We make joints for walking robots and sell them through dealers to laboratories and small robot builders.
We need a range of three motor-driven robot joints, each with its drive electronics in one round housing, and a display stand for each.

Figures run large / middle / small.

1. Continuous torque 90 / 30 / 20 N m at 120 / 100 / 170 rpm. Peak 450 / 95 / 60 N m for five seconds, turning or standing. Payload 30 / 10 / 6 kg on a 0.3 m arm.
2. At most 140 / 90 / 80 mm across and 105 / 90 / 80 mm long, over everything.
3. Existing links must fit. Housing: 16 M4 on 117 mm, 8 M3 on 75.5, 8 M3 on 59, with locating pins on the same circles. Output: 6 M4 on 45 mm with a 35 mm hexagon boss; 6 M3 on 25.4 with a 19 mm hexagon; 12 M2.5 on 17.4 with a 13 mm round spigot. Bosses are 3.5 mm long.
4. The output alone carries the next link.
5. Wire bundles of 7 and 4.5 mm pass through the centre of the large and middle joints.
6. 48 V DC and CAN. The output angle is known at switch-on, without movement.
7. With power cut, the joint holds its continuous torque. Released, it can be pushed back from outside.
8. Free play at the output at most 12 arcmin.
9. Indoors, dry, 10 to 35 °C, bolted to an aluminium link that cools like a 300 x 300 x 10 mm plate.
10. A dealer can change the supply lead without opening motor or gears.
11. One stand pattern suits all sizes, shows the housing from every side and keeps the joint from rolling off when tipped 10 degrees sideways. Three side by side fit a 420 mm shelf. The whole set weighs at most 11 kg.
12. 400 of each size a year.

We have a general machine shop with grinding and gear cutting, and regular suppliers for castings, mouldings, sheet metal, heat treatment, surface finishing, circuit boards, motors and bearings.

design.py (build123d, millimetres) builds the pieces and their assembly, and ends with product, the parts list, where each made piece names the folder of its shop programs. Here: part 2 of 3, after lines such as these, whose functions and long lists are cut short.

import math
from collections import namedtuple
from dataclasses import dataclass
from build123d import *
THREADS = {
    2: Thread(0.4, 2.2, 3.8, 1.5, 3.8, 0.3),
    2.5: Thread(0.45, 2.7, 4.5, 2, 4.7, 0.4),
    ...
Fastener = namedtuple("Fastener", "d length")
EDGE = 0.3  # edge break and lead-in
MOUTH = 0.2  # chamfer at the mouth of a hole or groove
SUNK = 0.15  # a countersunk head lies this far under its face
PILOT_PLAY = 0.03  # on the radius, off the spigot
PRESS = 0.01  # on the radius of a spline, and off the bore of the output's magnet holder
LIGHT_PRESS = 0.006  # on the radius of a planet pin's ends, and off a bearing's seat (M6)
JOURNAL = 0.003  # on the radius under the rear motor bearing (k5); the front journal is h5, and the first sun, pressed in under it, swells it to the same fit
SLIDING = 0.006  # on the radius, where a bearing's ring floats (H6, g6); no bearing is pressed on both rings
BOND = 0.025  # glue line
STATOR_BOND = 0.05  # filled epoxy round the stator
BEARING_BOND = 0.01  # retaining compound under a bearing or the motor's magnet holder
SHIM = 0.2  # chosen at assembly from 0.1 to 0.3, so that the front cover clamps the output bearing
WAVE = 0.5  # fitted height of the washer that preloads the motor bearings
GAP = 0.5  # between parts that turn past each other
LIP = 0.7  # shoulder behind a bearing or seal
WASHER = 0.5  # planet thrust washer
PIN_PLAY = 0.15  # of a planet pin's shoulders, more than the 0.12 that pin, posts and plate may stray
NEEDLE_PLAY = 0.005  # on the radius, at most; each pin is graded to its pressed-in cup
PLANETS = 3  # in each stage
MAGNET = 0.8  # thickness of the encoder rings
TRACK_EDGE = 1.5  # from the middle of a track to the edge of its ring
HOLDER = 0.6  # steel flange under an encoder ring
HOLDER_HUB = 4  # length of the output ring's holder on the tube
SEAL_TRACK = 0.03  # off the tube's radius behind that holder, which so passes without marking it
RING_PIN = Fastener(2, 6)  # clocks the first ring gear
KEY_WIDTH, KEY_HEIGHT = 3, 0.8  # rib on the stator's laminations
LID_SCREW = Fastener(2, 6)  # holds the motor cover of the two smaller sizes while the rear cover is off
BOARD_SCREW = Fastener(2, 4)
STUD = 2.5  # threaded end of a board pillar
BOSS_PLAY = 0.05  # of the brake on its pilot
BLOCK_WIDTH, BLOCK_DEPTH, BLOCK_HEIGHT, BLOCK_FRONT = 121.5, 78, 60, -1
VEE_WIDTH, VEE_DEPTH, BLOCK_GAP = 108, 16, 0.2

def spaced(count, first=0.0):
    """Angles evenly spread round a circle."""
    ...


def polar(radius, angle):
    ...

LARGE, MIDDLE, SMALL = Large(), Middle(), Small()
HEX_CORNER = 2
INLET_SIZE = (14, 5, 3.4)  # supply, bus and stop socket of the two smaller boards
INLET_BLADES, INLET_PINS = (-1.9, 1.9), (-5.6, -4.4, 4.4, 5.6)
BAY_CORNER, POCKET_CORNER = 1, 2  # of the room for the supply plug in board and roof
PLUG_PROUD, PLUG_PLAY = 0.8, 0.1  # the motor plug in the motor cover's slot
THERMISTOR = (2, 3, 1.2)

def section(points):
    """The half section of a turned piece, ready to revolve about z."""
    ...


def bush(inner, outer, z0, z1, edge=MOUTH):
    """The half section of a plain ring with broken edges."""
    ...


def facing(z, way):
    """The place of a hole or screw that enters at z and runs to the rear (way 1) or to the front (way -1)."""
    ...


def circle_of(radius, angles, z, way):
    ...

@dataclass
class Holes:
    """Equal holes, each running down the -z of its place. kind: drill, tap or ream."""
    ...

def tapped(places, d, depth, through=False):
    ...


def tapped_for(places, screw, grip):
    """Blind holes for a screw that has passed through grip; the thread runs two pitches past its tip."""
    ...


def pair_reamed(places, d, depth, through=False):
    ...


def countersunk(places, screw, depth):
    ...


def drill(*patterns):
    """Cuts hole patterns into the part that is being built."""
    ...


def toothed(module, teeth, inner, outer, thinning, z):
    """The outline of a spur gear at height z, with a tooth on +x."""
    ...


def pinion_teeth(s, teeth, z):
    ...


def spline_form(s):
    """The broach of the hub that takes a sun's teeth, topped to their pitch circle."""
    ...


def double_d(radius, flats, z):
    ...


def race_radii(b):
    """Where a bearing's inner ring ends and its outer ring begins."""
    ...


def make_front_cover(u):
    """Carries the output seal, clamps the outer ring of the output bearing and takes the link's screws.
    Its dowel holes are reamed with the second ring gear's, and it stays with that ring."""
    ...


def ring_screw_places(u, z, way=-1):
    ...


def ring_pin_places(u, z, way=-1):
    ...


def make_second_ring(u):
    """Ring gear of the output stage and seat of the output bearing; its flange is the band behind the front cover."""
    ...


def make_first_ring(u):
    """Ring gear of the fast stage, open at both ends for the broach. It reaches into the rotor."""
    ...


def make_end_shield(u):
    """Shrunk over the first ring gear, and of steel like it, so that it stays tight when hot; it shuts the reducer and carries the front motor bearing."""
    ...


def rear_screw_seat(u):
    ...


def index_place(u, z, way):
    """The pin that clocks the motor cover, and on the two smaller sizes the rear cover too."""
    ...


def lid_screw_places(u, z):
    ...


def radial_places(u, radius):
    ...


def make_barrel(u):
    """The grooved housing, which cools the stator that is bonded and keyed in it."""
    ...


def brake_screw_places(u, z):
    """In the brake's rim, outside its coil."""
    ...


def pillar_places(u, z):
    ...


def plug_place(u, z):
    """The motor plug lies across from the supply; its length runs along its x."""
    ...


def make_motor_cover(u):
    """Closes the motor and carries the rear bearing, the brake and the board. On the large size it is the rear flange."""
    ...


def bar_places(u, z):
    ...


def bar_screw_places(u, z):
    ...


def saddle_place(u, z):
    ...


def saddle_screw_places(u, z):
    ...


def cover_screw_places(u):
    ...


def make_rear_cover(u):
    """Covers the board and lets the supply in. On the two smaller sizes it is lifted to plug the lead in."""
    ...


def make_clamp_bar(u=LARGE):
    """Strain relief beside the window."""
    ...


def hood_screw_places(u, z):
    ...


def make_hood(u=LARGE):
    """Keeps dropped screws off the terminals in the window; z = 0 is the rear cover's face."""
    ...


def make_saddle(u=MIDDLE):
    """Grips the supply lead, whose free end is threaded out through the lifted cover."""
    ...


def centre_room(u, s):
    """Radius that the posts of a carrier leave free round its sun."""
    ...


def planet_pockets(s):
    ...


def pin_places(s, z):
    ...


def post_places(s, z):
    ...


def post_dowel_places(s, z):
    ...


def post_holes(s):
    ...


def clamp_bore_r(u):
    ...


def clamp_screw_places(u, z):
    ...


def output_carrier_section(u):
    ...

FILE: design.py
def output_carrier_holes(u):
    s, cap_end, clamp = u.second, u.cap_z + u.cap_thickness, clamp_screw_places(u, u.step_z)
    return [
        tapped(circle_of(u.output_r, u.output_holes, u.output_z, 1), u.output_thread, u.output_depth),
        tapped(circle_of(u.cap_r, u.cap_angles, cap_end, 1), u.cap_screw.d, u.sun_bearing_z - EDGE - cap_end, True),
        tapped(clamp, u.clamp_screw.d, s.floor - u.step_z, True) if u is LARGE else
        tapped_for(clamp, u.clamp_screw, u.step_z - u.bearing_z + u.clamp_ring - SUNK),
        pair_reamed(pin_places(s, s.floor), s.pin.end_d, s.pin.socket + MOUTH),
        *post_holes(s),
    ]


def make_output_carrier(u):
    """The output flange, in one piece with the carrier of the second stage."""
    with BuildPart() as carrier:
        revolve(section(output_carrier_section(u)), Axis.Z)
        extrude(planet_pockets(u.second), u.second.posts, mode=Mode.SUBTRACT)
        if u.hexagon:
            with BuildSketch(Plane.XY.offset(u.output_z)) as recess:
                RegularPolygon(u.hexagon / 2, 6, major_radius=False)
                fillet(recess.vertices(), HEX_CORNER)
            extrude(amount=u.recess_depth, mode=Mode.SUBTRACT)
            chamfer(carrier.faces().sort_by(Axis.Z)[0].inner_wires()[0].edges(), EDGE)
        drill(*output_carrier_holes(u))
    return carrier.part


def clamp_ring_section(u):
    inner, spigot_r, outer = clamp_bore_r(u), u.output_bearing.bore / 2 - PILOT_PLAY, race_radii(u.output_bearing)[0] + 0.3
    front, back = u.bearing_z - u.clamp_ring, u.bearing_z + u.clamp_spigot
    return [(inner, front), (outer, front), (outer, u.bearing_z, MOUTH), (spigot_r, u.bearing_z), (spigot_r, back, EDGE), (inner, back, MOUTH)]


def clamp_ring_holes(u):
    return [countersunk(clamp_screw_places(u, u.bearing_z - u.clamp_ring), u.clamp_screw, u.clamp_ring + u.clamp_spigot)]


def make_clamp_ring(u):
    """Centres in the inner ring of the output bearing and clamps it on the carrier, which it never touches."""
    with BuildPart() as ring:
        revolve(section(clamp_ring_section(u)), Axis.Z)
        drill(*clamp_ring_holes(u))
    return ring.part


def first_carrier_section(u):
    s, room_r, bore_r = u.first, centre_room(u, u.first), u.second.spline_bore
    room_r = max(room_r, u.second.sun_r + EDGE)  # the broach passes between the posts
    return [(bore_r, u.first_z, MOUTH), (s.cage_r, u.first_z, MOUTH), (s.cage_r, s.plate_z, MOUTH), (room_r, s.plate_z, MOUTH), (room_r, s.floor), (bore_r, s.floor)]


def first_carrier_holes(u):
    s = u.first
    return [pair_reamed(pin_places(s, s.floor), s.pin.end_d, u.first_disc, True), *post_holes(s)]


def make_first_carrier(u):
    """Carrier of the fast stage, splined to the second sun."""
    with BuildPart() as carrier:
        revolve(section(first_carrier_section(u)), Axis.Z)
        extrude(planet_pockets(u.first), u.first.posts, mode=Mode.SUBTRACT)
        drill(*first_carrier_holes(u))
        extrude(toothed(*spline_form(u.second), u.first_z), u.first_disc, mode=Mode.SUBTRACT)
    return carrier.part


def carrier_plate_section(s):
    bore_r = round(s.sun_r + s.module + GAP, 1)
    return [(bore_r, 0, EDGE), (s.cage_r, 0, MOUTH), (s.cage_r, s.plate), (bore_r, s.plate)]


def carrier_plate_holes(s):
    return [
        pair_reamed(pin_places(s, s.plate), s.pin.end_d, s.plate, True),
        pair_reamed(post_dowel_places(s, s.plate), s.dowel.d, s.plate, True),
        countersunk(post_places(s, s.plate), s.screw, s.plate),
    ]


def make_carrier_plate(s):
    """Holds the rear ends of the planet pins; a dowel in each post takes its half of the torque.
    It is screwed to its carrier while the holes of pins and dowels are reamed through both, and stays with it."""
    with BuildPart() as plate:
        revolve(section(carrier_plate_section(s)), Axis.Z)
        drill(*carrier_plate_holes(s))
    return plate.part


def planet_pin_section(s):
    race_r, end_r, race_end, end = s.pin.d / 2, s.pin.end_d / 2 + LIGHT_PRESS, s.posts - PIN_PLAY, s.posts + s.plate - MOUTH
    return [
        (0, -s.pin.socket), (end_r, -s.pin.socket, EDGE), (end_r, 0), (race_r, 0, 0.1), (race_r, race_end, 0.1), (end_r, race_end), (end_r, end, EDGE), (0, end),
    ]


def make_planet_pin(s):
    """The race of a planet's needles, sorted in steps of 0.003 and chosen for its bearing; its shoulders trap it between carrier and plate."""
    with BuildPart() as pin:
        revolve(section(planet_pin_section(s)), Axis.Z)
    return pin.part


def planet_section(s):
    bore_r, tip_r, lead_in = s.needles.outside / 2 - LIGHT_PRESS, s.planet_r + s.module, max(EDGE, round(s.module / 2, 1))
    return [(bore_r, 0, MOUTH), (tip_r, 0, lead_in), (tip_r, s.width, lead_in), (bore_r, s.width, MOUTH)]


def make_planet(s):
    with BuildPart() as planet:
        revolve(section(planet_section(s)), Axis.Z)
        extrude(pinion_teeth(s, s.planet, 0), s.width, dir=(0, 0, 1), mode=Mode.INTERSECT)
    return planet.part


def second_sun_section(u):
    s, bore_r, journal_r = u.second, u.sun_bore / 2, u.sun_bearing.bore / 2 - BEARING_BOND
    collar_r, tip_r, spline_r, end = min(journal_r + 1, math.floor(10 * s.sun_root) / 10), s.sun_r + s.module, s.sun_r + PRESS, u.first.floor - MOUTH
    return [
        (bore_r, u.sun_bearing_z, MOUTH), (journal_r, u.sun_bearing_z, EDGE), (journal_r, s.floor), (collar_r, s.floor), (collar_r, s.floor + GAP),
        (tip_r, s.floor + GAP, MOUTH), (tip_r, u.first_z), (spline_r, u.first_z), (spline_r, end, EDGE), (bore_r, end, MOUTH),
    ]


def make_second_sun(u):
    """Runs in a bearing in the output carrier; the topped ends of its teeth are the spline of the first carrier."""
    with BuildPart() as sun:
        revolve(section(second_sun_section(u)), Axis.Z)
        extrude(pinion_teeth(u.second, u.second.sun, u.sun_bearing_z), u.first.floor - u.sun_bearing_z, mode=Mode.INTERSECT)
    return sun.part


def first_sun_section(u):
    s, bore_r, nose, end = u.first, u.sun_bore / 2, u.first.floor + GAP, u.shaft_z + u.spline_length
    tip_r, spline_r = s.sun_r + s.module, s.sun_r + PRESS
    return [(bore_r, nose, MOUTH), (tip_r, nose, EDGE), (tip_r, u.shaft_z), (spline_r, u.shaft_z), (spline_r, end, EDGE), (bore_r, end, MOUTH)]


def make_first_sun(u):
    """The motor's pinion; the topped ends of its teeth are pressed into the motor shaft."""
    with BuildPart() as sun:
        revolve(section(first_sun_section(u)), Axis.Z)
        extrude(pinion_teeth(u.first, u.first.sun, u.first.floor), u.shaft_end - u.first.floor, mode=Mode.INTERSECT)
    return sun.part


def centre_cap_section(u):
    cap_r, sleeve_r, socket_r, cap_end = u.cap_d / 2 - PILOT_PLAY, u.sleeve_d / 2, u.tube_d / 2 + BOND, u.cap_z + u.cap_thickness
    bore_r = u.tube_bore / 2
    return [
        (bore_r, u.cap_z, MOUTH) if bore_r else (0, u.cap_z), (cap_r, u.cap_z, MOUTH), (cap_r, cap_end, MOUTH),
        (sleeve_r, cap_end), (sleeve_r, u.sleeve_end, MOUTH), (socket_r, u.sleeve_end, MOUTH), (socket_r, u.tube_z), (bore_r, u.tube_z),
    ]


def cap_screw_seat(u):
    return u.cap_z + {LARGE: SUNK, MIDDLE: u.cap_screw.d + 0.1, SMALL: 0}[u]


def centre_cap_holes(u):
    places = circle_of(u.cap_r, u.cap_angles, u.cap_z, 1)
    if u is LARGE:
        return [countersunk(places, u.cap_screw, u.cap_thickness)]
    counterbore = (THREADS[u.cap_screw.d].head + 0.2, cap_screw_seat(u) - u.cap_z) if u is MIDDLE else None
    return [Holes(places, "drill", THREADS[u.cap_screw.d].clear, u.cap_thickness, True, 0, counterbore)]


def make_centre_cap(u):
    """Fixes the centre tube to the output."""
    with BuildPart() as cap:
        revolve(section(centre_cap_section(u)), Axis.Z)
        drill(*centre_cap_holes(u))
    return cap.part


def centre_tube_section(u):
    r, bore_r, step = u.tube_d / 2 - SLIDING, u.tube_bore / 2, u.track_z + GAP
    if not u.rear_seal:
        return bush(bore_r, r, u.tube_z, u.tube_end)
    return [(bore_r, u.tube_z, MOUTH), (r, u.tube_z, MOUTH), (r, step), (r - SEAL_TRACK, step), (r - SEAL_TRACK, u.tube_end, MOUTH), (bore_r, u.tube_end, MOUTH)]


def make_centre_tube(u):
    """Brings the output's angle to the encoder, and, where it is hollow, the user's wires through the joint."""
    with BuildPart() as tube:
        revolve(section(centre_tube_section(u)), Axis.Z)
    return tube.part


# ---------------------------------------------------------------- motor and encoders

def motor_shaft_section(u):
    journal_r, inner_r, cup_r = u.motor_bearing.bore / 2, u.cup_bore / 2, u.rotor[0] / 2 - BOND
    pocket_r, bore_r, nose, spline_end = u.tube_bearing.outside / 2 - LIGHT_PRESS, u.first.spline_bore, u.core_z - 1, u.shaft_z + u.spline_length
    skirt = [(cup_r, u.core_end, EDGE), (inner_r, u.core_end), (inner_r, u.web_end)] if u.core_end > u.web_end else [(cup_r, u.web_end, EDGE)]
    return [
        (bore_r, u.shaft_z, MOUTH), (journal_r, u.shaft_z, EDGE), (journal_r, u.collar_z), (u.seat_r, u.collar_z), (u.seat_r, u.web_z),
        (inner_r, u.web_z), (inner_r, nose, EDGE), (cup_r + 1, nose), (cup_r + 1, u.core_z, MOUTH), (cup_r, u.core_z), *skirt,
        (u.seat_r, u.web_end), (u.seat_r, u.rear_bearing_z, MOUTH), (journal_r + JOURNAL, u.rear_bearing_z), (journal_r + JOURNAL, u.shaft_end, EDGE), (pocket_r, u.shaft_end, EDGE),
        (pocket_r, u.tube_bearing_z), (u.shaft_bore / 2, u.tube_bearing_z), (u.shaft_bore / 2, spline_end), (bore_r, spline_end),
    ]


def make_motor_shaft(u):
    """Hollow, and in one piece with the cup that is the magnets' back iron. The first stage nests in the cup; two flats turn the brake's discs."""
    with BuildPart() as shaft:
        revolve(section(motor_shaft_section(u)), Axis.Z)
        with BuildSketch(Plane.XY.offset(u.web_end)):
            Circle(u.seat_r + 1)
            Rectangle(u.flats, 4 * u.seat_r, mode=Mode.SUBTRACT)
        extrude(amount=u.rear_bearing_z - u.web_end, mode=Mode.SUBTRACT)
        extrude(toothed(*spline_form(u.first), u.shaft_z), u.spline_length, mode=Mode.SUBTRACT)
    return shaft.part


def track_radii(u, pairs):
    """Of an encoder ring's nonius track, which has one pole pair less, and its master track. Poles this fine leave no field at the other ring."""
    master = pairs * u.pole / math.pi
    return master - u.track_pitch, master


def encoder_radii(u, pairs):
    nonius, master = track_radii(u, pairs)
    return round(nonius - TRACK_EDGE, 1), round(master + TRACK_EDGE, 1)


def motor_holder_section(u):
    (r0, r1), bore_r = encoder_radii(u, u.motor_pairs), u.motor_bearing.bore / 2 + JOURNAL + BEARING_BOND
    nose, flange_z = u.rear_bearing_z + u.motor_bearing.width, u.shaft_end - HOLDER
    return [
        (bore_r, nose), (u.seat_r, nose), (u.seat_r, flange_z), (r1, flange_z), (r1, u.magnet_z), (r0 - BOND, u.magnet_z),
        (r0 - BOND, u.track_z, MOUTH), (r0 - LIP, u.track_z), (r0 - LIP, u.shaft_end), (bore_r, u.shaft_end, MOUTH),
    ]


def output_holder_section(u):
    (r0, r1), bore_r = encoder_radii(u, u.output_pairs), u.tube_d / 2 - SLIDING - PRESS
    nose, flange_z = u.track_z - HOLDER_HUB, u.magnet_z - HOLDER
    return [
        (bore_r, nose), (r0 - BOND, nose), (r0 - BOND, flange_z), (r1, flange_z), (r1, u.magnet_z), (r0 - BOND, u.magnet_z),
        (r0 - BOND, u.track_z, MOUTH), (bore_r, u.track_z, MOUTH),
    ]


def make_motor_holder(u):
    """Back iron of the motor's encoder ring; it retains the rear bearing. It slides on and is bonded, so no press loads the
    motor's bearings. For service it is warmed, and the motor cover draws it off, ring and all."""
    with BuildPart() as holder:
        revolve(section(motor_holder_section(u)), Axis.Z)
    return holder.part


def make_output_holder(u):
    """Back iron of the output's encoder ring. It comes off, ring and all, when the tube is pushed out to the front."""
    with BuildPart() as holder:
        revolve(section(output_holder_section(u)), Axis.Z)
    return holder.part


def board_bore(u):
    return {LARGE: 11.5, MIDDLE: 8, SMALL: 0}[u]


def make_board(u):
    """The bare driver board; the supply comes in on +y and the motor plug lies on -y."""
    with BuildPart() as board:
        with BuildSketch():
            Circle(u.board_r)
            if board_bore(u):
                Circle(board_bore(u) / 2, mode=Mode.SUBTRACT)
            with PolarLocations(u.pillar_r, 4, 45):
                Circle(THREADS[BOARD_SCREW.d].clear / 2, mode=Mode.SUBTRACT)
            if u is LARGE:
                with Locations(*(polar(u.terminal_r, angle) for angle in u.terminal_angles)):
                    Circle(u.terminal_shank / 2 + 0.1, mode=Mode.SUBTRACT)
            else:  # a bay for the supply plug and its lead
                with Locations((0, u.inlet_r)):
                    RectangleRounded(INLET_SIZE[0], u.board_r, BAY_CORNER, align=(Align.CENTER, Align.MIN), mode=Mode.SUBTRACT)
        extrude(amount=u.board)
    return board.part


def make_v_block():
    """The display stand."""
    half = BLOCK_WIDTH / 2 - BLOCK_GAP / 2
    with BuildPart() as block:
        with BuildSketch(Plane.XZ):
            Polygon((-half, 0), (half, 0), (half, BLOCK_HEIGHT), (VEE_WIDTH / 2, BLOCK_HEIGHT), (0, BLOCK_HEIGHT - VEE_DEPTH),
                    (-VEE_WIDTH / 2, BLOCK_HEIGHT), (-half, BLOCK_HEIGHT), align=None)
        extrude(amount=-BLOCK_DEPTH)
    return block.part


# ---------------------------------------------------------------- bought parts

def make_ring(points):
    """Any bought part that is a plain body of revolution."""
    with BuildPart() as ring:
        revolve(section(points), Axis.Z)
    return ring.part


def make_cap_screw(screw):
    """ISO 4762."""
    thread, r = THREADS[screw.d], screw.d / 2
    with BuildPart() as part:
        revolve(section([(0, -screw.length), (r, -screw.length, 0.6 * thread.pitch), (r, 0), (thread.head / 2, 0), (thread.head / 2, screw.d, 0.1 * screw.d), (0, screw.d)]), Axis.Z)
        with BuildSketch(Plane.XY.offset(screw.d)):
            RegularPolygon(thread.key / 2, 6, major_radius=False)
        extrude(amount=-0.55 * screw.d, mode=Mode.SUBTRACT)
    return part.part


def make_sunk_screw(screw):
    """ISO 7046-2, cross recessed; z = 0 is the top of the head."""
    thread, r = THREADS[screw.d], screw.d / 2
    head_r = thread.sunk / 2
    with BuildPart() as part:
        revolve(section([(0, -screw.length), (r, -screw.length, 0.6 * thread.pitch), (r, r - head_r - thread.rim), (head_r, -thread.rim), (head_r, 0), (0, 0)]), Axis.Z)
        for plane in (Plane.XZ, Plane.YZ):
            with BuildSketch(plane):
                Polygon((-0.58 * head_r, 0), (-0.15 * head_r, -0.5 * screw.d), (0.15 * head_r, -0.5 * screw.d), (0.58 * head_r, 0), align=None)
            extrude(amount=0.11 * screw.d, both=True, mode=Mode.SUBTRACT)
    return part.part


def make_pin(pin):
    return make_ring(bush(0, pin.d / 2, 0, pin.length, min(0.1 * pin.d, 0.5)))


def make_inner_ring(b):
    # Balls and rollers are drawn as a ridge on the outer ring, which runs in this ring's V
    top, middle = race_radii(b)[0], b.width / 2
    deep = 0.4 * (top - b.bore / 2)
    return make_ring([(b.bore / 2, 0, MOUTH), (top, 0), (top, middle - deep), (top - deep, middle), (top, middle + deep), (top, b.width), (b.bore / 2, b.width, MOUTH)])


def make_outer_ring(b):
    (top, inside), middle = race_radii(b), b.width / 2
    deep, shield = 0.4 * (top - b.bore / 2), top + 0.05
    return make_ring([
        (inside, 0), (b.outside / 2, 0, MOUTH), (b.outside / 2, b.width, MOUTH), (inside, b.width), (inside, b.width - EDGE), (shield, b.width - EDGE),
        (shield, middle + deep), (shield - deep, middle), (shield, middle - deep), (shield, EDGE), (inside, EDGE),
    ])


def make_seal(seal):
    """A lip seal, closed side on z = 0, its lip and its rubber rim drawn 0.1 into shaft and bore."""
    r0, r1, w = seal.bore / 2, seal.outside / 2 + 0.1, seal.width
    return make_ring([
        (r0 + 0.15, 0), (r1 - 1.2, 0), (r1 - 1.1, 0.15), (r1 - 1, 0), (r1, 0, MOUTH), (r1, w, EDGE), (r1 - 1.1, w), (r1 - 1.1, 1.2),
        (r0 + 1.1, 1.2), (r0 + 0.9, w - 0.6), (r0 + 0.3, w - 0.6), (r0 - 0.1, w - 1.2), (r0 + 0.3, 1.6),
    ])


def tooth_width(u):
    return round(0.42 * math.pi * u.stator[0] / u.slots, 1)


def make_stator(u):
    """Laminated core of the frameless motor."""
    bore_r, yoke_r = u.stator[0] / 2, u.stator_r - u.yoke
    with BuildPart() as stator:
        with BuildSketch(Plane.XY.offset(u.core_z)):
            Circle(u.stator_r - STATOR_BOND)
            Circle(yoke_r, mode=Mode.SUBTRACT)
            with PolarLocations((bore_r + yoke_r) / 2, u.slots):
                Rectangle(yoke_r - bore_r + 1, tooth_width(u))
            Circle(bore_r, mode=Mode.SUBTRACT)
        extrude(amount=u.stack)
        chamfer(stator.edges().filter_by(GeomType.CIRCLE).group_by(SortBy.RADIUS)[-1], EDGE)
        with BuildSketch(Plane.XY.offset(u.core_z)):
            with PolarLocations(u.stator_r, 1, u.key_angle):
                Rectangle(2 * KEY_HEIGHT, KEY_WIDTH - 2 * PILOT_PLAY)
        extrude(amount=u.stack)
    return stator.part


def coil_radii(u):
    return u.stator[0] / 2 + 0.8, u.stator_r - u.yoke - 0.5


def make_winding(u):
    """One coil on each tooth, and the ring of links between them."""
    (r0, r1), middle = coil_radii(u), u.core_z + u.stack / 2
    wide = 2 * r0 * math.tan(math.pi / u.slots) - 0.3
    with BuildPart() as coil:
        with BuildSketch(Plane.YZ.offset(r0)):
            with Locations((0, middle)):
                RectangleRounded(wide, u.stack + 2 * u.end_turns - 1, 2)
                Rectangle(tooth_width(u), u.stack, mode=Mode.SUBTRACT)
        extrude(amount=r1 - r0)
    with BuildPart() as winding:
        revolve(section(bush(r0 + 0.6, r1 - 0.3, u.winding_end - 1, u.winding_end)), Axis.Z)
        with PolarLocations(0, u.slots):
            add(coil.part)
    return winding.part


def make_magnet_rotor(u):
    """The ring of neodymium magnets."""
    with BuildPart() as rotor:
        with BuildSketch(Plane.XY.offset(u.core_z)):
            Circle(u.rotor[1] / 2)
            Circle(u.rotor[0] / 2, mode=Mode.SUBTRACT)
            with PolarLocations(u.rotor[1] / 2, u.poles):
                Rectangle(2.4, 1, mode=Mode.SUBTRACT)
        extrude(amount=u.stack)
        chamfer(rotor.edges().filter_by(GeomType.CIRCLE).group_by(SortBy.RADIUS)[0], MOUTH)
    return rotor.part


BRAKE_DISCS, BRAKE_LEAF, BRAKE_AIR = 2, 1, 0.05  # discs; thickness of a disc or plate, and the gap beside it
BRAKE_PITCH = 2 * (BRAKE_LEAF + BRAKE_AIR)
BRAKE_WATTS = (20, 2)  # to pull off, for a tenth of a second, and to stay off


def brake_thread(u):
    return round(u.brake_screw.length - (u.motor_wall_end - u.motor_wall_z) + 1, 1)


def make_brake(u):
    """Coil body and two plates, tied by three spacers. The plate toward the magnets is of stainless steel."""
    # Drawn released, with armature and springs as part of the body
    r, armature_z = u.brake_d / 2, u.brake_z + BRAKE_DISCS * BRAKE_PITCH
    body_z = armature_z + BRAKE_LEAF
    with BuildPart() as brake:
        revolve(section([(u.boss_r, armature_z), (r, armature_z), (r, body_z), (r - 0.6, body_z), (r - 0.6, body_z + EDGE), (r, body_z + EDGE),
                         (r, u.motor_wall_z, EDGE), (u.boss_r, u.motor_wall_z, EDGE)]), Axis.Z)
        for k in range(BRAKE_DISCS):
            revolve(section(bush(u.boss_r, r, u.brake_z + k * BRAKE_PITCH, u.brake_z + k * BRAKE_PITCH + BRAKE_LEAF)), Axis.Z)
        with BuildSketch(Plane.XY.offset(u.brake_z)):
            with PolarLocations(r - 1.8, 3, u.inlet + 60):
                Circle(1.5)
        extrude(amount=armature_z - u.brake_z)
        with Locations(*brake_screw_places(u, u.motor_wall_z)):
            Cylinder(u.brake_screw.d / 2, brake_thread(u), align=(Align.CENTER, Align.CENTER, Align.MAX), mode=Mode.SUBTRACT)
    return brake.part


def make_brake_disc(u):
    """The two lined discs on their hub, which slides on the shaft's flats."""
    hub_r, hub_end = u.boss_r - 1.5, u.rear_bearing_z - GAP
    with BuildPart() as disc:
        revolve(section(bush(0, hub_r, u.brake_z, hub_end)), Axis.Z)
        for k in range(BRAKE_DISCS):
            z = u.brake_z + (k + 0.5) * BRAKE_PITCH
            revolve(section(bush(0, u.brake_d / 2 - 3.8, z, z + BRAKE_LEAF, 0.1)), Axis.Z)
        extrude(double_d(u.seat_r + BOSS_PLAY, u.flats + 2 * BOSS_PLAY, u.brake_z), hub_end - u.brake_z, mode=Mode.SUBTRACT)
        chamfer(disc.faces().sort_by(Axis.Z)[0].inner_wires()[0].edges(), GAP)
    return disc.part


def phase_pins(u):
    return [(k * u.phase_pitch, 0) for k in (-1, 0, 1)]


def signal_pins(u):
    """Brake and thermistor; the pairs differ, which keys the plug."""
    x = 1.5 * u.phase_pitch + 1.3
    return [(-x, -0.8), (-x, 0.8), (x, -0.9), (x + 0.6, 0.7)]


def make_motor_plug(u):
    """Stands on two feet on the winding and is wired in the open; the motor cover's slot then passes over it. z = 0 is that wall's rear face."""
    # No catalogue part: a connector maker moulds it round its pins to this drawing, and it is listed as bought
    (length, width), wall = u.plug_size, u.motor_wall_end - u.motor_wall_z
    stride = sum(coil_radii(u)) / 2 - u.plug_r
    with BuildPart() as plug:
        with BuildSketch(Plane.XY.offset(PLUG_PROUD)):
            SlotOverall(length - 2 * PLUG_PLAY, width - 2 * PLUG_PLAY)
        extrude(amount=-PLUG_PROUD - wall - u.plug_reach)
        chamfer(plug.faces().sort_by(Axis.Z)[-1].edges(), EDGE)
        with BuildSketch(Plane.XY.offset(u.winding_end - u.motor_wall_end)):
            with Locations(*((side * (length - width) / 2, -stride / 2) for side in (-1, 1))):
                Rectangle(u.plug_foot, stride + 1)
        extrude(amount=u.motor_wall_z - 1 - u.winding_end)
        with BuildSketch():
            with Locations(*phase_pins(u)):
                Circle(u.phase_pin / 2)
            with Locations(*signal_pins(u)):
                Circle(0.3)
        extrude(amount=u.pillar - 0.8)
    return plug.part


def make_motor_socket(u):
    """On the board's underside; it mates as the board goes down on its pillars."""
    with BuildPart() as socket:
        with BuildSketch(Plane.XY.offset(u.pillar)):
            SlotOverall(*u.plug_size)
        extrude(amount=PLUG_PROUD + 0.2 - u.pillar)
        with BuildSketch():
            with Locations(*phase_pins(u)):
                Circle(u.phase_pin / 2)
            with Locations(*signal_pins(u)):
                Circle(0.3)
        extrude(amount=u.pillar - 0.5, mode=Mode.SUBTRACT)
    return socket.part


def make_inlet_socket():
    """Side-entry socket with two supply blades and four signal pins, its keyed mouth toward +y."""
    length, depth, height = INLET_SIZE
    with BuildPart() as socket:
        Box(length, depth, height, align=(Align.CENTER, Align.CENTER, Align.MIN))
        with BuildSketch(Plane.XZ.offset(-depth / 2)):
            with Locations((0, height / 2)):
                Rectangle(length - 1.2, height - 0.8)
            with Locations((length / 4, height - 0.4)):
                Rectangle(1, 0.6, mode=Mode.SUBTRACT)
            with Locations(*((x, height / 2) for x in INLET_BLADES)):
                Rectangle(2.4, 0.8, mode=Mode.SUBTRACT)
            with Locations(*((x, height / 2) for x in INLET_PINS)):
                Rectangle(0.5, 0.5, mode=Mode.SUBTRACT)
        extrude(amount=depth - 1.5, mode=Mode.SUBTRACT)
    return socket.part


def make_grommet(u=SMALL):
    """Grips the lead behind the cable slot, which it leaves open; drawn 0.1 into the flanks of its seat."""
    # Its neck stands on the seat's floor and its flange lies inside the wall
    length, width = u.grommet_size
    shoulder = Plane(Pos(u.grommet_x - u.grommet_neck, 0, u.slot_z) * Plane.YZ.location)
    with BuildPart() as grommet:
        with BuildSketch(shoulder):
            SlotOverall(length + 0.2, width + 0.2)
        extrude(amount=u.grommet_neck)
        with BuildSketch(shoulder):
            SlotOverall(length + 1.2, width + 1.2)
        extrude(amount=-u.grommet_flange)
        with BuildSketch(shoulder):
            SlotOverall(*u.grommet_bore)
        extrude(amount=u.grommet_neck + u.grommet_flange, both=True, mode=Mode.SUBTRACT)
    return grommet.part


LOCK_WASHER = (3.1, 6.2, 0.8)  # DIN 127 for M3


def make_lock_washer():
    """Split, and pressed flat by its screw."""
    bore, outside, thickness = LOCK_WASHER
    with BuildPart() as washer:
        revolve(section(bush(bore / 2, outside / 2, 0, thickness, 0.1)), Axis.Z)
        Box(outside, 0.4, thickness, align=(Align.MIN, Align.CENTER, Align.MIN), mode=Mode.SUBTRACT)
    return washer.part


def make_bus_socket(u=LARGE):
    length, width, height = u.bus_size
    with BuildPart() as socket:
        with BuildSketch():
            RectangleRounded(length, width, 0.5)
        extrude(amount=height)
        with BuildSketch(Plane.XY.offset(height)):
            with GridLocations(u.bus_pitch, u.bus_pitch, 3, 4):
                Circle(0.45)
        extrude(amount=0.6 - height, mode=Mode.SUBTRACT)
    return socket.part


def make_terminal(u=LARGE):
    """An M3 bush soldered through the board; z = 0 is the board's top."""
    r, shank, high = u.terminal_d / 2, u.terminal_shank / 2, u.terminal_height
    return make_ring([(1.5, -u.board - 1), (shank, -u.board - 1, MOUTH), (shank, 0), (r - EDGE, 0), (r - EDGE, high - 1), (r, high - 1), (r, high, MOUTH), (1.5, high)])

def make_pillar(u):
    """Hexagonal spacer, stud below and tapped above."""
    with BuildPart() as pillar:
        with BuildSketch():
            RegularPolygon(1.75, 6, major_radius=False)
        extrude(amount=u.pillar)
        Cylinder(BOARD_SCREW.d / 2, STUD, align=(Align.CENTER, Align.CENTER, Align.MAX))
        with Locations((0, 0, u.pillar)):
            Hole(BOARD_SCREW.d / 2, 3.5)
    return pillar.part


def make_block(size):
    """Any bought part that is a plain block."""
    with BuildPart() as block:
        Box(*size, align=(Align.CENTER, Align.CENTER, Align.MIN))
    return block.part


# ---------------------------------------------------------------- placing

def axis_height(u):
    return BLOCK_HEIGHT - VEE_DEPTH + u.r * math.hypot(VEE_WIDTH / 2, VEE_DEPTH) / (VEE_WIDTH / 2)


def home(u):
    """From an actuator's own frame to the product's."""
    return Plane((u.centre_x, u.front_y, axis_height(u)), x_dir=(-1, 0, 0), z_dir=(0, 1, 0)).location * Rot(0, 0, -u.clock)


def sun_angle(s, carrier):
    """Where a tooth of the sun stands when the first planet is at that angle."""
    return carrier * s.ratio + (180 / s.sun if s.planet % 2 == 0 else 0)


Part = namedtuple("Part", "shape places entry")


def made(shape, places, folder, material, finish):
    return Part(shape, places, {"folder": folder, "material": material, "finish": finish})


def bought(shape, places, name, **more):
    return Part(shape, places, {"bought": name, **more})


def cap_screws(screw, places, finish="stainless steel"):
    return bought(make_cap_screw(screw), places, f"ISO4762 M{screw.d}x{screw.length}", finish=finish)


def sunk_screws(screw, places, finish="blackened steel"):
    """Places are those of the countersinks."""
    thread = {"male": True, "d": screw.d, "pitch": THREADS[screw.d].pitch, "from": [0, 0, (screw.d - THREADS[screw.d].sunk) / 2 - THREADS[screw.d].rim], "to": [0, 0, -screw.length]}
    return bought(make_sunk_screw(screw), [place * Pos(0, 0, -SUNK) for place in places], f"countersunk screw ISO 7046-2 M{screw.d}x{screw.length}, class 8.8",
                  finish=finish, material="steel", threads=[thread])


def dowels(pin, places, **more):
    return bought(make_pin(pin), places, f"ISO2338 {pin.d}x{pin.length}", **more)


def encoder_ring(u, pairs, place):
    r0, r1 = encoder_radii(u, pairs)
    return bought(make_ring(bush(r0, r1, u.magnet_z, u.track_z, 0.1)), [place],
                  f"two-track nonius encoder ring {2 * r0:g} x {2 * r1:g} x {MAGNET}, {pairs} and {pairs - 1} pole pairs", material="ferrite", finish="#3a3a3a plastic")


def female(d, top, depth):
    return {"male": False, "d": d, "pitch": THREADS[d].pitch, "from": list(top), "to": [top[0], top[1], top[2] - depth]}


ALUMINIUM, STRONG_ALUMINIUM, STAINLESS = "aluminium 6061-T6", "aluminium 7075-T6", "stainless steel 303"
GEAR_STEEL, ALLOY_STEEL, BEARING_STEEL, STEEL = "case-hardening steel 16MnCr5", "alloy steel 42CrMo4", "bearing steel 100Cr6", "steel C45"


def parts_of(u):
    """Every piece of one actuator: its shape, the places of its copies and its line in the parts list."""
    folder, here = u.name.lower() + "_", Location()
    first_angle = sun_angle(u.second, u.output_angle)
    output, carrier, rotor = (Rot(0, 0, angle) for angle in (u.output_angle, first_angle, sun_angle(u.first, first_angle)))
    turned = lambda frame, places: [frame * place for place in places]
    parts = {
        "front cover": made(make_front_cover(u), [here], folder + "front_cover", STRONG_ALUMINIUM, "aluminium"),
        "second ring gear": made(make_second_ring(u), [here], folder + "second_ring", ALLOY_STEEL, "stainless steel"),
        "first ring gear": made(make_first_ring(u), [here], folder + "first_ring", ALLOY_STEEL, "steel"),
        "end shield": made(make_end_shield(u), [here], folder + "end_shield", STEEL, "steel"),
        "barrel": made(make_barrel(u), [here], folder + "barrel", ALUMINIUM, "grey anodised aluminium" if u is LARGE else "aluminium"),
        "motor cover": made(make_motor_cover(u), [here], folder + "motor_cover", ALUMINIUM, "aluminium"),
        "rear cover": made(make_rear_cover(u), [here], folder + "rear_cover", ALUMINIUM, "aluminium"),
        "output carrier": made(make_output_carrier(u), [output], folder + "output_carrier", ALLOY_STEEL, "stainless steel"),
        "clamp ring": made(make_clamp_ring(u), [output], folder + "clamp_ring", ALLOY_STEEL, "steel"),
        "first carrier": made(make_first_carrier(u), [carrier], folder + "first_carrier", ALLOY_STEEL, "steel"),
        "second sun": made(make_second_sun(u), [carrier], folder + "second_sun", GEAR_STEEL, "steel"),
        "first sun": made(make_first_sun(u), [rotor], folder + "first_sun", GEAR_STEEL, "steel"),
        "motor shaft": made(make_motor_shaft(u), [rotor], folder + "motor_shaft", ALLOY_STEEL, "steel"),
        "centre cap": made(make_centre_cap(u), [output], folder + "centre_cap", STAINLESS, "stainless steel"),
        "centre tube": made(make_centre_tube(u), [output], folder + "centre_tube", "stainless steel 304", "stainless steel"),
        "motor magnet holder": made(make_motor_holder(u), [rotor], folder + "motor_holder", STEEL, "blackened steel"),
        "output magnet holder": made(make_output_holder(u), [output], folder + "output_holder", STEEL, "blackened steel"),
        "driver board": made(make_board(u), [board := Rot(0, 0, u.inlet - 90) * Pos(0, 0, u.board_z)], folder + "board", "FR4", "#23281c plastic"),
    }
    for name, s, frame, angle in (("second", u.second, output, u.output_angle), ("first", u.first, carrier, first_angle)):
        angles = spaced(PLANETS, angle)
        on_pins = lambda z: [Pos(*polar(s.centres, a), z) for a in angles]
        cup = s.needles
        parts |= {
            f"{name} planet": made(make_planet(s), [place * Rot(0, 0, a - a * s.ring / s.planet) for place, a in zip(on_pins(s.planet_z), angles)],
                                   f"{folder}{name}_planet", GEAR_STEEL, "steel"),
            f"{name} carrier plate": made(make_carrier_plate(s), [frame * Pos(0, 0, s.plate_z)], f"{folder}{name}_plate", ALLOY_STEEL, "steel"),
            f"{name} planet pin": made(make_planet_pin(s), on_pins(s.floor), f"{folder}{name}_pin", BEARING_STEEL, "steel"),
            f"{name} needle cage": bought(make_ring(bush(cup.bore / 2 + NEEDLE_PLAY, cup.outside / 2, 0, cup.width)), on_pins(s.planet_z + (s.width - cup.width) / 2),
                                          f"drawn cup needle bearing {cup.code} {cup.bore}x{cup.outside}x{cup.width}", material=BEARING_STEEL, finish="steel"),
            f"{name} thrust washer": bought(make_ring(bush(s.pin.d / 2 + 0.05, s.washer_d / 2, 0, WASHER, 0.05)), on_pins(s.floor) + on_pins(s.plate_z - WASHER),
                                            f"hardened shim washer {s.pin.d}x{s.washer_d}x{WASHER}", material="spring steel", finish="blackened steel"),
            f"{name} plate screw": sunk_screws(s.screw, turned(frame, post_places(s, s.end))),
            f"{name} plate dowel": dowels(s.dowel, turned(frame, post_dowel_places(s, s.end - MOUTH - s.dowel.length))),
        }
    for name, kind, b, z in (("output", "crossed roller bearing", u.output_bearing, u.bearing_z), ("sun", "ball bearing", u.sun_bearing, u.sun_bearing_z),
                             ("front motor", "sealed C3 ball bearing", u.motor_bearing, u.shaft_z), ("rear motor", "sealed C3 ball bearing", u.motor_bearing, u.rear_bearing_z),
                             ("tube", "sealed C3 ball bearing", u.tube_bearing, u.tube_bearing_z)):
        for side, shape in (("inner", make_inner_ring(b)), ("outer", make_outer_ring(b))):
            parts[f"{name} bearing {side} ring"] = bought(shape, [Pos(0, 0, z)], f"{kind} {b.code} {b.bore}x{b.outside}x{b.width}", material=BEARING_STEEL, finish="steel")

    (torque, peak_torque), (amps, peak_amps) = u.motor_torque, u.phase_amps
    stator = f"frameless torque motor stator {u.stator[1]} x {u.stack}, {u.slots} slots, keyed, 48 V {amps} A, {torque} N m, peak {peak_torque} N m"
    rating = f"{2 * amps} A, {math.sqrt(2) * peak_amps:.0f} A for 5 s"  # the crest, which one phase can carry at standstill
    wave_radii, shim_radii = (race_radii(u.motor_bearing)[1], u.motor_bearing.outside / 2 - 0.1), (race_radii(u.output_bearing)[1], u.pilot_r - 0.1)
    brake = f"spring-applied twin-disc brake {u.brake_d} x {u.brake_length}, {u.brake_torque} N m, 48 V, holds off on {BRAKE_WATTS[1]} W after a pulse of {BRAKE_WATTS[0]} W"
    seal = lambda s, place, finish: bought(make_seal(s), [place], f"rotary shaft seal {s.bore}x{s.outside}x{s.width} NBR", material="rubber NBR", finish=finish)
    stud = {"male": True, "d": BOARD_SCREW.d, "pitch": THREADS[BOARD_SCREW.d].pitch, "from": [0, 0, 0], "to": [0, 0, -STUD]}
    cap_places = turned(output, circle_of(u.cap_r, u.cap_angles, u.cap_z if u is LARGE else cap_screw_seat(u), 1))
    parts |= {
        "stator": bought(make_stator(u), [here], stator, material="electrical steel M270-35A", finish="steel", grams=u.grams["stator"]),
        "stator winding": bought(make_winding(u), [here], stator, material="copper", finish="copper", grams=u.grams["winding"]),
        "rotor": bought(make_magnet_rotor(u), [rotor], f"frameless torque motor rotor {u.rotor[1]} x {u.stack}, {u.poles} poles", material="neodymium", finish="nickel", grams=u.grams["rotor"]),
        "thermistor": bought(make_block(THERMISTOR), [thermistor_place(u)], "thermistor NTC 10k", material="epoxy", finish="black plastic"),
        "brake": bought(make_brake(u), [here], brake, material="steel", finish="blackened steel", grams=u.grams["brake"],
                        threads=[female(u.brake_screw.d, tuple(place.position), brake_thread(u)) for place in brake_screw_places(u, u.motor_wall_z)]),
        "brake disc": bought(make_brake_disc(u), [rotor], brake, material="steel", finish="#6b5a45 plastic", grams=u.grams["disc"]),
        # The wave washer is drawn as a flat ring of its fitted height
        "wave washer": bought(make_ring(bush(*wave_radii, 0, WAVE, 0.05)), [Pos(0, 0, u.rear_bearing_z + u.motor_bearing.width)],
                              f"wave washer {2 * wave_radii[0]:g} x {2 * wave_radii[1]:g}, free height 1.2, 20 N", material="spring steel", finish="blackened steel"),
        "bearing shim": bought(make_ring(bush(*shim_radii, u.bearing_z - SHIM, u.bearing_z, 0.02)), [here],
                               f"shim ring {2 * shim_radii[0]:g} x {2 * shim_radii[1]:g} x {SHIM}", material="spring steel", finish="steel"),
        # The pad is drawn at its free thickness; the MOSFETs press 0.3 to 0.5 into it and shed their heat to the rear cover.
        "thermal pad": bought(make_block(u.thermal_pad), [board * Pos(0, -u.bridge_r, u.roof_z - u.board_z - u.thermal_pad[2])],
                              "thermal gap pad {} x {} x {}, 6 W/m K, self-adhesive".format(*u.thermal_pad), material="silicone", finish="#8fa3b8 plastic"),
        "output seal": seal(u.output_seal, Pos(0, 0, u.seal_z), "black rubber"),
        "motor encoder ring": encoder_ring(u, u.motor_pairs, rotor),
        "output encoder ring": encoder_ring(u, u.output_pairs, output),
        "motor plug": bought(make_motor_plug(u), [plug_place(u, u.motor_wall_end)], f"keyed plug, 3 power and 4 signal pins, {rating}", material="PA6-GF30", finish="#d9b02c plastic"),
        "motor socket": bought(make_motor_socket(u), [plug_place(u, u.motor_wall_end)], f"keyed socket, 3 power and 4 signal ways, {rating}", material="PA6-GF30", finish="black plastic"),
        "board pillar": bought(make_pillar(u), pillar_places(u, u.motor_wall_end), f"hexagon spacer M2 x {u.pillar}, male and female", material="brass", finish="brass",
                               threads=[stud, female(BOARD_SCREW.d, (0, 0, u.pillar), 3.5)]),
        "board screw": cap_screws(BOARD_SCREW, pillar_places(u, u.board_z + u.board)),
        "front screw": cap_screws(u.front_screw, circle_of(u.rim_r, u.front_angles, u.front_seat, 1), "blackened steel"),
        "front dowel": dowels(u.dowel, [Pos(*polar(u.rim_r, a), u.dowel_z) for a in u.dowel_angles], finish="blackened steel"),
        "ring screw": sunk_screws(u.ring_screw, ring_screw_places(u, u.flange_end)),
        "ring dowel": dowels(RING_PIN, ring_pin_places(u, u.flange_end - RING_PIN.length)),
        "cover dowel": dowels(u.index_pin, index_place(u, u.barrel_end + u.index_out - u.index_pin.length, -1)),
        "clamp screw": sunk_screws(u.clamp_screw, turned(output, clamp_screw_places(u, u.bearing_z - u.clamp_ring))),
        "cap screw": sunk_screws(u.cap_screw, cap_places) if u is LARGE else cap_screws(u.cap_screw, cap_places),
        "brake screw": sunk_screws(u.brake_screw, brake_screw_places(u, u.motor_wall_end)),
        "rear screw": cap_screws(u.rear_screw, circle_of(u.rear_screw_r, u.rear_angles, rear_screw_seat(u), -1)),
    }
    if u.rear_seal:
        parts["tube seal"] = seal(u.rear_seal, facing(u.tube_end, 1), "black rubber" if u is LARGE else "#1c5a48 plastic")
    if u is LARGE:
        top = u.board_z + u.board
        on_terminals = lambda z: circle_of(u.terminal_r, u.terminal_angles, z, -1)
        parts |= {
            "radial screw": sunk_screws(u.radial_screw, radial_places(u, u.r), "stainless steel"),
            "cover screw": cap_screws(u.cover_screw, cover_screw_places(u)),
            "clamp bar": made(make_clamp_bar(), bar_places(u, u.rear_z), folder + "clamp_bar", STRONG_ALUMINIUM, "aluminium"),
            "bar screw": cap_screws(u.bar_screw, bar_screw_places(u, u.rear_z + u.bar_size[2])),
            "hood": made(make_hood(), [Pos(0, 0, u.rear_z)], folder + "hood", "PA6-GF30", "black plastic"),
            "hood screw": cap_screws(u.bar_screw, hood_screw_places(u, u.rear_z + u.hood_foot)),
            "terminal": bought(make_terminal(), on_terminals(top), "solder-in screw terminal M3, 70 A", material="brass", finish="nickel",
                               threads=[female(3, (0, 0, u.terminal_height), u.terminal_height + u.board + 1)]),
            "terminal washer": bought(make_ring(bush(1.6, 3.5, 0, WASHER, 0.05)), on_terminals(top + u.terminal_height), "ISO7089 M3", finish="stainless steel"),
            "terminal lock washer": bought(make_lock_washer(), on_terminals(top + u.terminal_height + WASHER), "split lock washer DIN 127 M3", material="stainless steel 304", finish="stainless steel"),
            "terminal screw": cap_screws(Fastener(3, 6), on_terminals(top + u.terminal_height + WASHER + LOCK_WASHER[2])),
            "test contact": bought(make_block(u.contact_size), [Pos(k * u.contact_pitch, u.contact_y, top) for k in range(-2, 3)], "solder-on test contact", material="brass", finish="nickel"),
            "wire contact": bought(make_block(u.contact_size), wire_contact_places(u, top), "solder-on wire contact", material="brass", finish="nickel"),
            "bus socket": bought(make_bus_socket(), [Pos(side * u.bus_x, u.bus_y, top) for side in (-1, 1)], "socket, 12 ways, 2 A", material="PBT-GF30", finish="#6fa3e8 plastic"),
        }
    else:
        parts |= {
            "inlet socket": bought(make_inlet_socket(), [board * inlet_place(u)], "keyed side-entry socket, 2 power ways of 25 A and 4 signal ways of 2 A", material="PA6-GF30", finish="black plastic"),
            "motor cover screw": sunk_screws(LID_SCREW, lid_screw_places(u, u.cover_z)),
        }
    if u is SMALL:
        parts["grommet"] = bought(make_grommet(), [here], "oval cable grommet {} x {}, bore {} x {}".format(*u.grommet_size, *u.grommet_bore), material="rubber EPDM", finish="black rubber")
    if u is MIDDLE:
        parts |= {
            "cable saddle": made(make_saddle(), [saddle_place(u, u.pad_z)], folder + "saddle", ALUMINIUM, "aluminium"),
            "saddle screw": cap_screws(u.saddle_screw, saddle_screw_places(u, u.pad_z + u.saddle_size[2])),
        }
    return {f"{u.name} {name}": part._replace(places=turned(home(u), part.places)) for name, part in parts.items()}


def inlet_place(u):
    """On the board: on top behind the middle cover's cable hole, underneath behind the small cover's slot."""
    y = u.inlet_r - INLET_SIZE[1] / 2
    return Pos(0, y, u.board) if u is MIDDLE else Location((0, y, 0), (0, 180, 0))


def wire_contact_places(u, z):
    """A row of five along each side of the window, for bus and stop wires that are soldered on."""
    return [Rot(0, 0, u.inlet + side * u.window_half_angle) * Pos(u.side_contact_r + k * u.contact_pitch, -side * u.side_contact_inset, z) for side in (-1, 1) for k in range(5)]


def thermistor_place(u):
    return Rot(0, 0, u.inlet + 180 + 45) * Pos(sum(coil_radii(u)) / 2, 0, u.winding_end)


# ---------------------------------------------------------------- mechanism, wiring and order of assembly

FRONT, REAR = [0, -1, 0], [0, 1, 0]
STAGES = ("second", "first")
REAMED_PAIRS = (("output carrier", "second carrier plate"), ("first carrier", "first carrier plate"), ("second ring gear", "front cover"))


def copies(u, parts, *names):
    return [f"{u.name} {name}-{k + 1}" for name in names if f"{u.name} {name}" in parts for k in range(len(parts[f"{u.name} {name}"].places))]


def planets_of(u, stage):
    """Each planet with the drawn cup that is pressed into it."""
    return [[f"{u.name} {stage} {what}-{k + 1}" for what in ("planet", "needle cage")] for k in range(PLANETS)]


def bodies_of(u, parts):
    key, these = u.name.lower(), lambda *names: copies(u, parts, *names)
    # Thrust washers are listed with their carrier, though they turn between it and the planet
    stage = lambda name: [f"{name} {what}" for what in ("carrier plate", "planet pin", "thrust washer", "plate screw", "plate dowel")]
    bodies = {
        f"{key} output": these("output carrier", "clamp ring", "clamp screw", "output bearing inner ring", "sun bearing outer ring", "centre cap", "cap screw",
                               "centre tube", "tube bearing inner ring", "output magnet holder", "output encoder ring", *stage("second")),
        f"{key} first carrier": these("first carrier", "second sun", "sun bearing inner ring", *stage("first")),
        f"{key} rotor": these("motor shaft", "first sun", "rotor", "brake disc", "front motor bearing inner ring", "rear motor bearing inner ring",
                              "tube bearing outer ring", "motor magnet holder", "motor encoder ring"),
    }
    return bodies | {f"{key} {name} planet {k + 1}": pair for name in STAGES for k, pair in enumerate(planets_of(u, name))}


def joints_of(u, parts):
    key = u.name.lower()
    hinge = lambda name, on, at: {"name": name, "type": "hinge", "on": on, "moves": name, "at": list(at), "axis": REAR}
    on_axis = lambda z: (home(u) * Pos(0, 0, z)).position
    joints = [hinge(f"{key} output", "frame", on_axis(u.bearing_z)), hinge(f"{key} first carrier", f"{key} output", on_axis(u.sun_bearing_z)), hinge(f"{key} rotor", "frame", on_axis(u.shaft_z))]
    for name, on in (("second", "output"), ("first", "first carrier")):
        joints += [hinge(f"{key} {name} planet {k + 1}", f"{key} {on}", place.position) for k, place in enumerate(parts[f"{u.name} {name} planet"].places)]
    return joints


def couples_of(u):
    """Planets roll in the fixed rings; each sun follows from its planets. A hinge's angle counts from the body that carries it."""
    # The motor drives the output and each sun meshes with three planets; the couples run from the output and name one
    key, couples = u.name.lower(), []
    for name, s, carrier, turns in (("second", u.second, "output", 1), ("first", u.first, "output", u.second.ratio)):
        couples += [{"follows": f"{key} {name} planet {k + 1}", "drive": f"{key} {carrier}", "ratio": -turns * s.ring / s.planet, "planet": True,
                     "between": [f"{u.name} {name} planet-{k + 1}", f"{u.name} {name} ring gear-1"]} for k in range(PLANETS)]
    return couples + [
        {"follows": f"{key} first carrier", "drive": f"{key} output", "ratio": u.second.ratio - 1, "planet": True, "between": [f"{u.name} second sun-1", f"{u.name} second planet-1"]},
        {"follows": f"{key} rotor", "drive": f"{key} output", "ratio": u.ratio, "planet": True, "between": [f"{u.name} first sun-1", f"{u.name} first planet-1"]},
    ]


def joins_of(u, parts):
    # Every screw is set with threadlocker, the housing's faces with flange sealant, and the gears are greased; none of it is drawn
    pairs = {
        "press": [
            ("second planet pin", "output carrier"), ("second planet pin", "second carrier plate"), ("first planet pin", "first carrier"), ("first planet pin", "first carrier plate"),
            ("sun bearing outer ring", "output carrier"), ("second sun", "first carrier"), ("first sun", "motor shaft"), ("cover dowel", "barrel"),
            ("front motor bearing inner ring", "motor shaft"), ("rear motor bearing inner ring", "motor shaft"), ("tube bearing outer ring", "motor shaft"),
            ("output magnet holder", "centre tube"), ("end shield", "first ring gear"),
            ("output seal", "front cover"), ("tube seal", "rear cover"),
        ],
        "glue": [
            ("rotor", "motor shaft"), ("sun bearing inner ring", "second sun"), ("ring dowel", "second ring gear"), ("front dowel", "barrel"), ("thermal pad", "rear cover"),
            ("thermistor", "stator winding"), ("motor plug", "stator winding"), ("centre tube", "centre cap"),
            ("stator", "barrel"),  # centred on a mandrel and cured at 100 C, so that the barrel presses on it at every running temperature
            ("second plate dowel", "output carrier"), ("first plate dowel", "first carrier"),  # m6 in H7, and retaining compound so that they cannot creep out
            ("motor magnet holder", "motor shaft"),  # anaerobic retaining compound of medium strength; it carries only the encoder ring
            ("motor encoder ring", "motor magnet holder"), ("output encoder ring", "output magnet holder"),
            ("grommet", "rear cover"),  # primer and rubber adhesive, set on a peg through the slot; the seat's floor takes a pull on the lead
        ],
        "solder": [(name, "driver board") for name in ("motor socket", "inlet socket", "terminal", "bus socket", "test contact", "wire contact")],
    }
    joins = [[copy, f"{u.name} {b}-1", how] for how, listed in pairs.items() for a, b in listed for copy in copies(u, parts, a)]
    joins += [[cup, planet, "press"] for stage in STAGES for planet, cup in planets_of(u, stage)]
    # The actuator lies in the V on all its housing rings; only the barrel is named
    return joins + [[f"{u.name} barrel-1", f"V-block-{(LARGE, MIDDLE, SMALL).index(u) + 1}", "rests"]]


def cables_of(u):
    """From the motor plug: three phases to the winding, two leads to the brake's coil and two to the thermistor."""
    plug, (length, width), across = plug_place(u, u.motor_wall_z), u.plug_size, u.inlet + 180
    inner_r, coil_r = coil_radii(u)[0], sum(coil_radii(u)) / 2

    def point(place, way):
        place = home(u) * place
        return ["frame", list(place.position), list((place * Pos(*way)).position - place.position)]

    def lead(d, finish, *points):
        return {"d": d, "finish": finish, "through": list(points)}

    def phase(x):
        if u is LARGE:  # out of the plug's side, to the inside of the end turns
            z = u.winding_end - GAP - u.motor_wall_z
            return [point(plug * Pos(x, y, z), (0, -1, 0)) for y in (-width / 2, u.plug_r - math.sqrt(inner_r ** 2 - x ** 2))]
        return [point(place, (0, 0, -1)) for place in (plug * Pos(x, 0, -u.plug_reach), Rot(0, 0, across + math.degrees(x / coil_r)) * Pos(coil_r, 0, u.winding_end))]

    cables = [lead(u.lead_d, f"{colour} plastic", *phase(x)) for (x, _), colour in zip(phase_pins(u), ("yellow", "red", "blue"))]
    for k, y in enumerate((GAP, -GAP)):
        start = lambda side: point(plug * Pos(side * (length / 2 - PLUG_PLAY), y, -1.3), (side, 0, 0))
        brake = Rot(0, 0, across - 38 - 5 * k) * Pos(u.brake_d / 2, 0, u.motor_wall_z - 2 - k)
        cables.append(lead(0.6, "black plastic", start(-1), point(brake, (-0.7, -0.7, 0))))
        cables.append(lead(0.6, "white plastic", start(1), point(thermistor_place(u) * Pos(-y, -THERMISTOR[1] / 2, THERMISTOR[2] / 2), (0, 1, -0.3))))
    return cables


def steps_of(u, parts):
    key, these = u.name.lower(), lambda *names: copies(u, parts, *names)

    def put(way, *names, travel=30):
        return [{"put": listed, "from": way, "travel": travel}] if (listed := these(*names)) else []

    def base(name):
        return [{"put": these(name)}]

    def bearing(name, way):
        return put(way, f"{name} bearing inner ring", f"{name} bearing outer ring")

    def group(name, way, steps, travel=60):
        return [{"group": f"{key} {name}", "steps": steps}, {"put": [f"@{key} {name}"], "from": way, "travel": travel}]

    def planets(name):
        washers = these(f"{name} thrust washer")
        cupped = [step for k, (planet, cup) in enumerate(planets_of(u, name))
                  for step in group(f"{name} planet {k + 1}", REAR, [{"put": [planet]}, {"put": [cup], "from": REAR, "travel": 30}], 30)]
        return (put(REAR, f"{name} planet pin") + put(REAR, f"{name} plate dowel") + [{"put": washers[:PLANETS], "from": REAR, "travel": 30}] + cupped
                + [{"put": washers[PLANETS:], "from": REAR, "travel": 30}] + put(REAR, f"{name} carrier plate") + put(REAR, f"{name} plate screw"))

    def holder(name):
        return group(f"{name} encoder", REAR, base(f"{name} magnet holder") + put(REAR, f"{name} encoder ring"), 30)

    radial = [{"put": [copy], "from": list((place * Pos(0, 0, 1)).position - place.position), "travel": 20}
              for copy, place in zip(these("radial screw"), parts[f"{u.name} radial screw"].places)] if u is LARGE else []
    inward = list(home(u).position - (home(u) * Pos(*polar(1, u.inlet))).position)
    steps = (
        base("second ring gear")
        + group("output", FRONT, base("output carrier") + bearing("sun", REAR) + planets("second") + bearing("output", FRONT) + put(FRONT, "clamp ring") + put(FRONT, "clamp screw"))
        + group("first stage", REAR, base("first carrier") + put(FRONT, "second sun") + planets("first"))
        + put(REAR, "ring dowel") + group("first ring", REAR, base("first ring gear") + put(REAR, "end shield")) + put(REAR, "ring screw")
        # All that is pressed on the motor shaft goes on while the shaft stands on the anvil; the rear bearing keeps the brake on its flats.
        + group("rotor", REAR, base("motor shaft") + put(FRONT, "first sun", travel=40) + bearing("front motor", FRONT) + bearing("tube", REAR) + put(REAR, "rotor", travel=50)
                + put(REAR, "brake", "brake disc") + bearing("rear motor", REAR))
        + group("stator", REAR, base("barrel") + put(REAR, "stator", "stator winding", travel=50) + put(REAR, "thermistor") + put(REAR, "motor plug") + put(REAR, "cover dowel"), 80)
        + group("front cover", FRONT, base("front cover") + put(REAR if u is LARGE else FRONT, "output seal") + put(REAR, "bearing shim"))
        + put(FRONT, "front dowel") + put(FRONT, "front screw")
        # The brake's leads click into the plug in full view, before the motor is closed.
        + group("motor cover", REAR, base("motor cover") + put(FRONT, "wave washer") + put(REAR, "board pillar"))
        + (put(REAR, "rear screw") + radial if u is LARGE else put(REAR, "motor cover screw")) + put(REAR, "brake screw")
        + group("tube", FRONT, base("centre cap") + put(REAR, "centre tube"), 100) + put(FRONT, "cap screw")
        + holder("motor") + holder("output")
        + group("board", REAR, base("driver board") + put(FRONT, "motor socket") + put(FRONT if u is SMALL else REAR, "inlet socket") + put(REAR, "terminal") + put(REAR, "bus socket")
                + put(REAR, "test contact", "wire contact"))
        + put(REAR, "board screw") + group("rear cover", REAR, base("rear cover") + put(FRONT, "thermal pad") + put(inward, "grommet", travel=10))
        + put(REAR, "cover screw" if u is LARGE else "rear screw") + put(REAR, "tube seal")
        + put(REAR, "terminal washer") + put(REAR, "terminal lock washer") + put(REAR, "terminal screw") + put(REAR, "clamp bar", "cable saddle") + put(REAR, "bar screw", "saddle screw")
        + put(REAR, "hood") + put(REAR, "hood screw")
    )
    return group("actuator", [0, 0, 1], steps)


if __name__ == "__main__":
    SIZES = (LARGE, MIDDLE, SMALL)
    parts = {name: part for u in SIZES for name, part in parts_of(u).items()}
    parts["V-block"] = made(make_v_block(), [Pos(u.centre_x, BLOCK_FRONT, 0) for u in SIZES], "v_block", "acrylic", "clear")

    def placed(name):
        return [place * parts[name].shape for place in parts[name].places]

    assembly = Compound(children=[
        *placed("V-block"),  # V-block
        *placed("Large front cover"),  # Large front cover
        *placed("Large second ring gear"),  # Large second ring gear
        *placed("Large first ring gear"),  # Large first ring gear
        *placed("Large end shield"),  # Large end shield
        *placed("Large barrel"),  # Large barrel
        *placed("Large motor cover"),  # Large motor cover
        *placed("Large rear cover"),  # Large rear cover
        *placed("Large output carrier"),  # Large output carrier
        *placed("Large clamp ring"),  # Large clamp ring
        *placed("Large first carrier"),  # Large first carrier
        *placed("Large second sun"),  # Large second sun
        *placed("Large first sun"),  # Large first sun
        *placed("Large motor shaft"),  # Large motor shaft
        *placed("Large centre cap"),  # Large centre cap
        *placed("Large centre tube"),  # Large centre tube
        *placed("Large motor magnet holder"),  # Large motor magnet holder
        *placed("Large output magnet holder"),  # Large output magnet holder
        *placed("Large driver board"),  # Large driver board
        *placed("Large second planet"),  # Large second planet
        *placed("Large second carrier plate"),  # Large second carrier plate
        *placed("Large second planet pin"),  # Large second planet pin
        *placed("Large second needle cage"),  # Large second needle cage
        *placed("Large second thrust washer"),  # Large second thrust washer
        *placed("Large second plate screw"),  # Large second plate screw
        *placed("Large second plate dowel"),  # Large second plate dowel
        *placed("Large first planet"),  # Large first planet
        *placed("Large first carrier plate"),  # Large first carrier plate
        *placed("Large first planet pin"),  # Large first planet pin
        *placed("Large first needle cage"),  # Large first needle cage
        *placed("Large first thrust washer"),  # Large first thrust washer
        *placed("Large first plate screw"),  # Large first plate screw
        *placed("Large first plate dowel"),  # Large first plate dowel
        *placed("Large output bearing inner ring"),  # Large output bearing inner ring
        *placed("Large output bearing outer ring"),  # Large output bearing outer ring
        *placed("Large sun bearing inner ring"),  # Large sun bearing inner ring
        *placed("Large sun bearing outer ring"),  # Large sun bearing outer ring
        *placed("Large front motor bearing inner ring"),  # Large front motor bearing inner ring
        *placed("Large front motor bearing outer ring"),  # Large front motor bearing outer ring
        *placed("Large rear motor bearing inner ring"),  # Large rear motor bearing inner ring
        *placed("Large rear motor bearing outer ring"),  # Large rear motor bearing outer ring
        *placed("Large tube bearing inner ring"),  # Large tube bearing inner ring
        *placed("Large tube bearing outer ring"),  # Large tube bearing outer ring
        *placed("Large stator"),  # Large stator
        *placed("Large stator winding"),  # Large stator winding
        *placed("Large rotor"),  # Large rotor
        *placed("Large thermistor"),  # Large thermistor
        *placed("Large brake"),  # Large brake
        *placed("Large brake disc"),  # Large brake disc
        *placed("Large wave washer"),  # Large wave washer
        *placed("Large bearing shim"),  # Large bearing shim
        *placed("Large thermal pad"),  # Large thermal pad
        *placed("Large output seal"),  # Large output seal
        *placed("Large motor encoder ring"),  # Large motor encoder ring
        *placed("Large output encoder ring"),  # Large output encoder ring
        *placed("Large motor plug"),  # Large motor plug
        *placed("Large motor socket"),  # Large motor socket
        *placed("Large board pillar"),  # Large board pillar
        *placed("Large board screw"),  # Large board screw
        *placed("Large front screw"),  # Large front screw
        *placed("Large front dowel"),  # Large front dowel
        *placed("Large ring screw"),  # Large ring screw
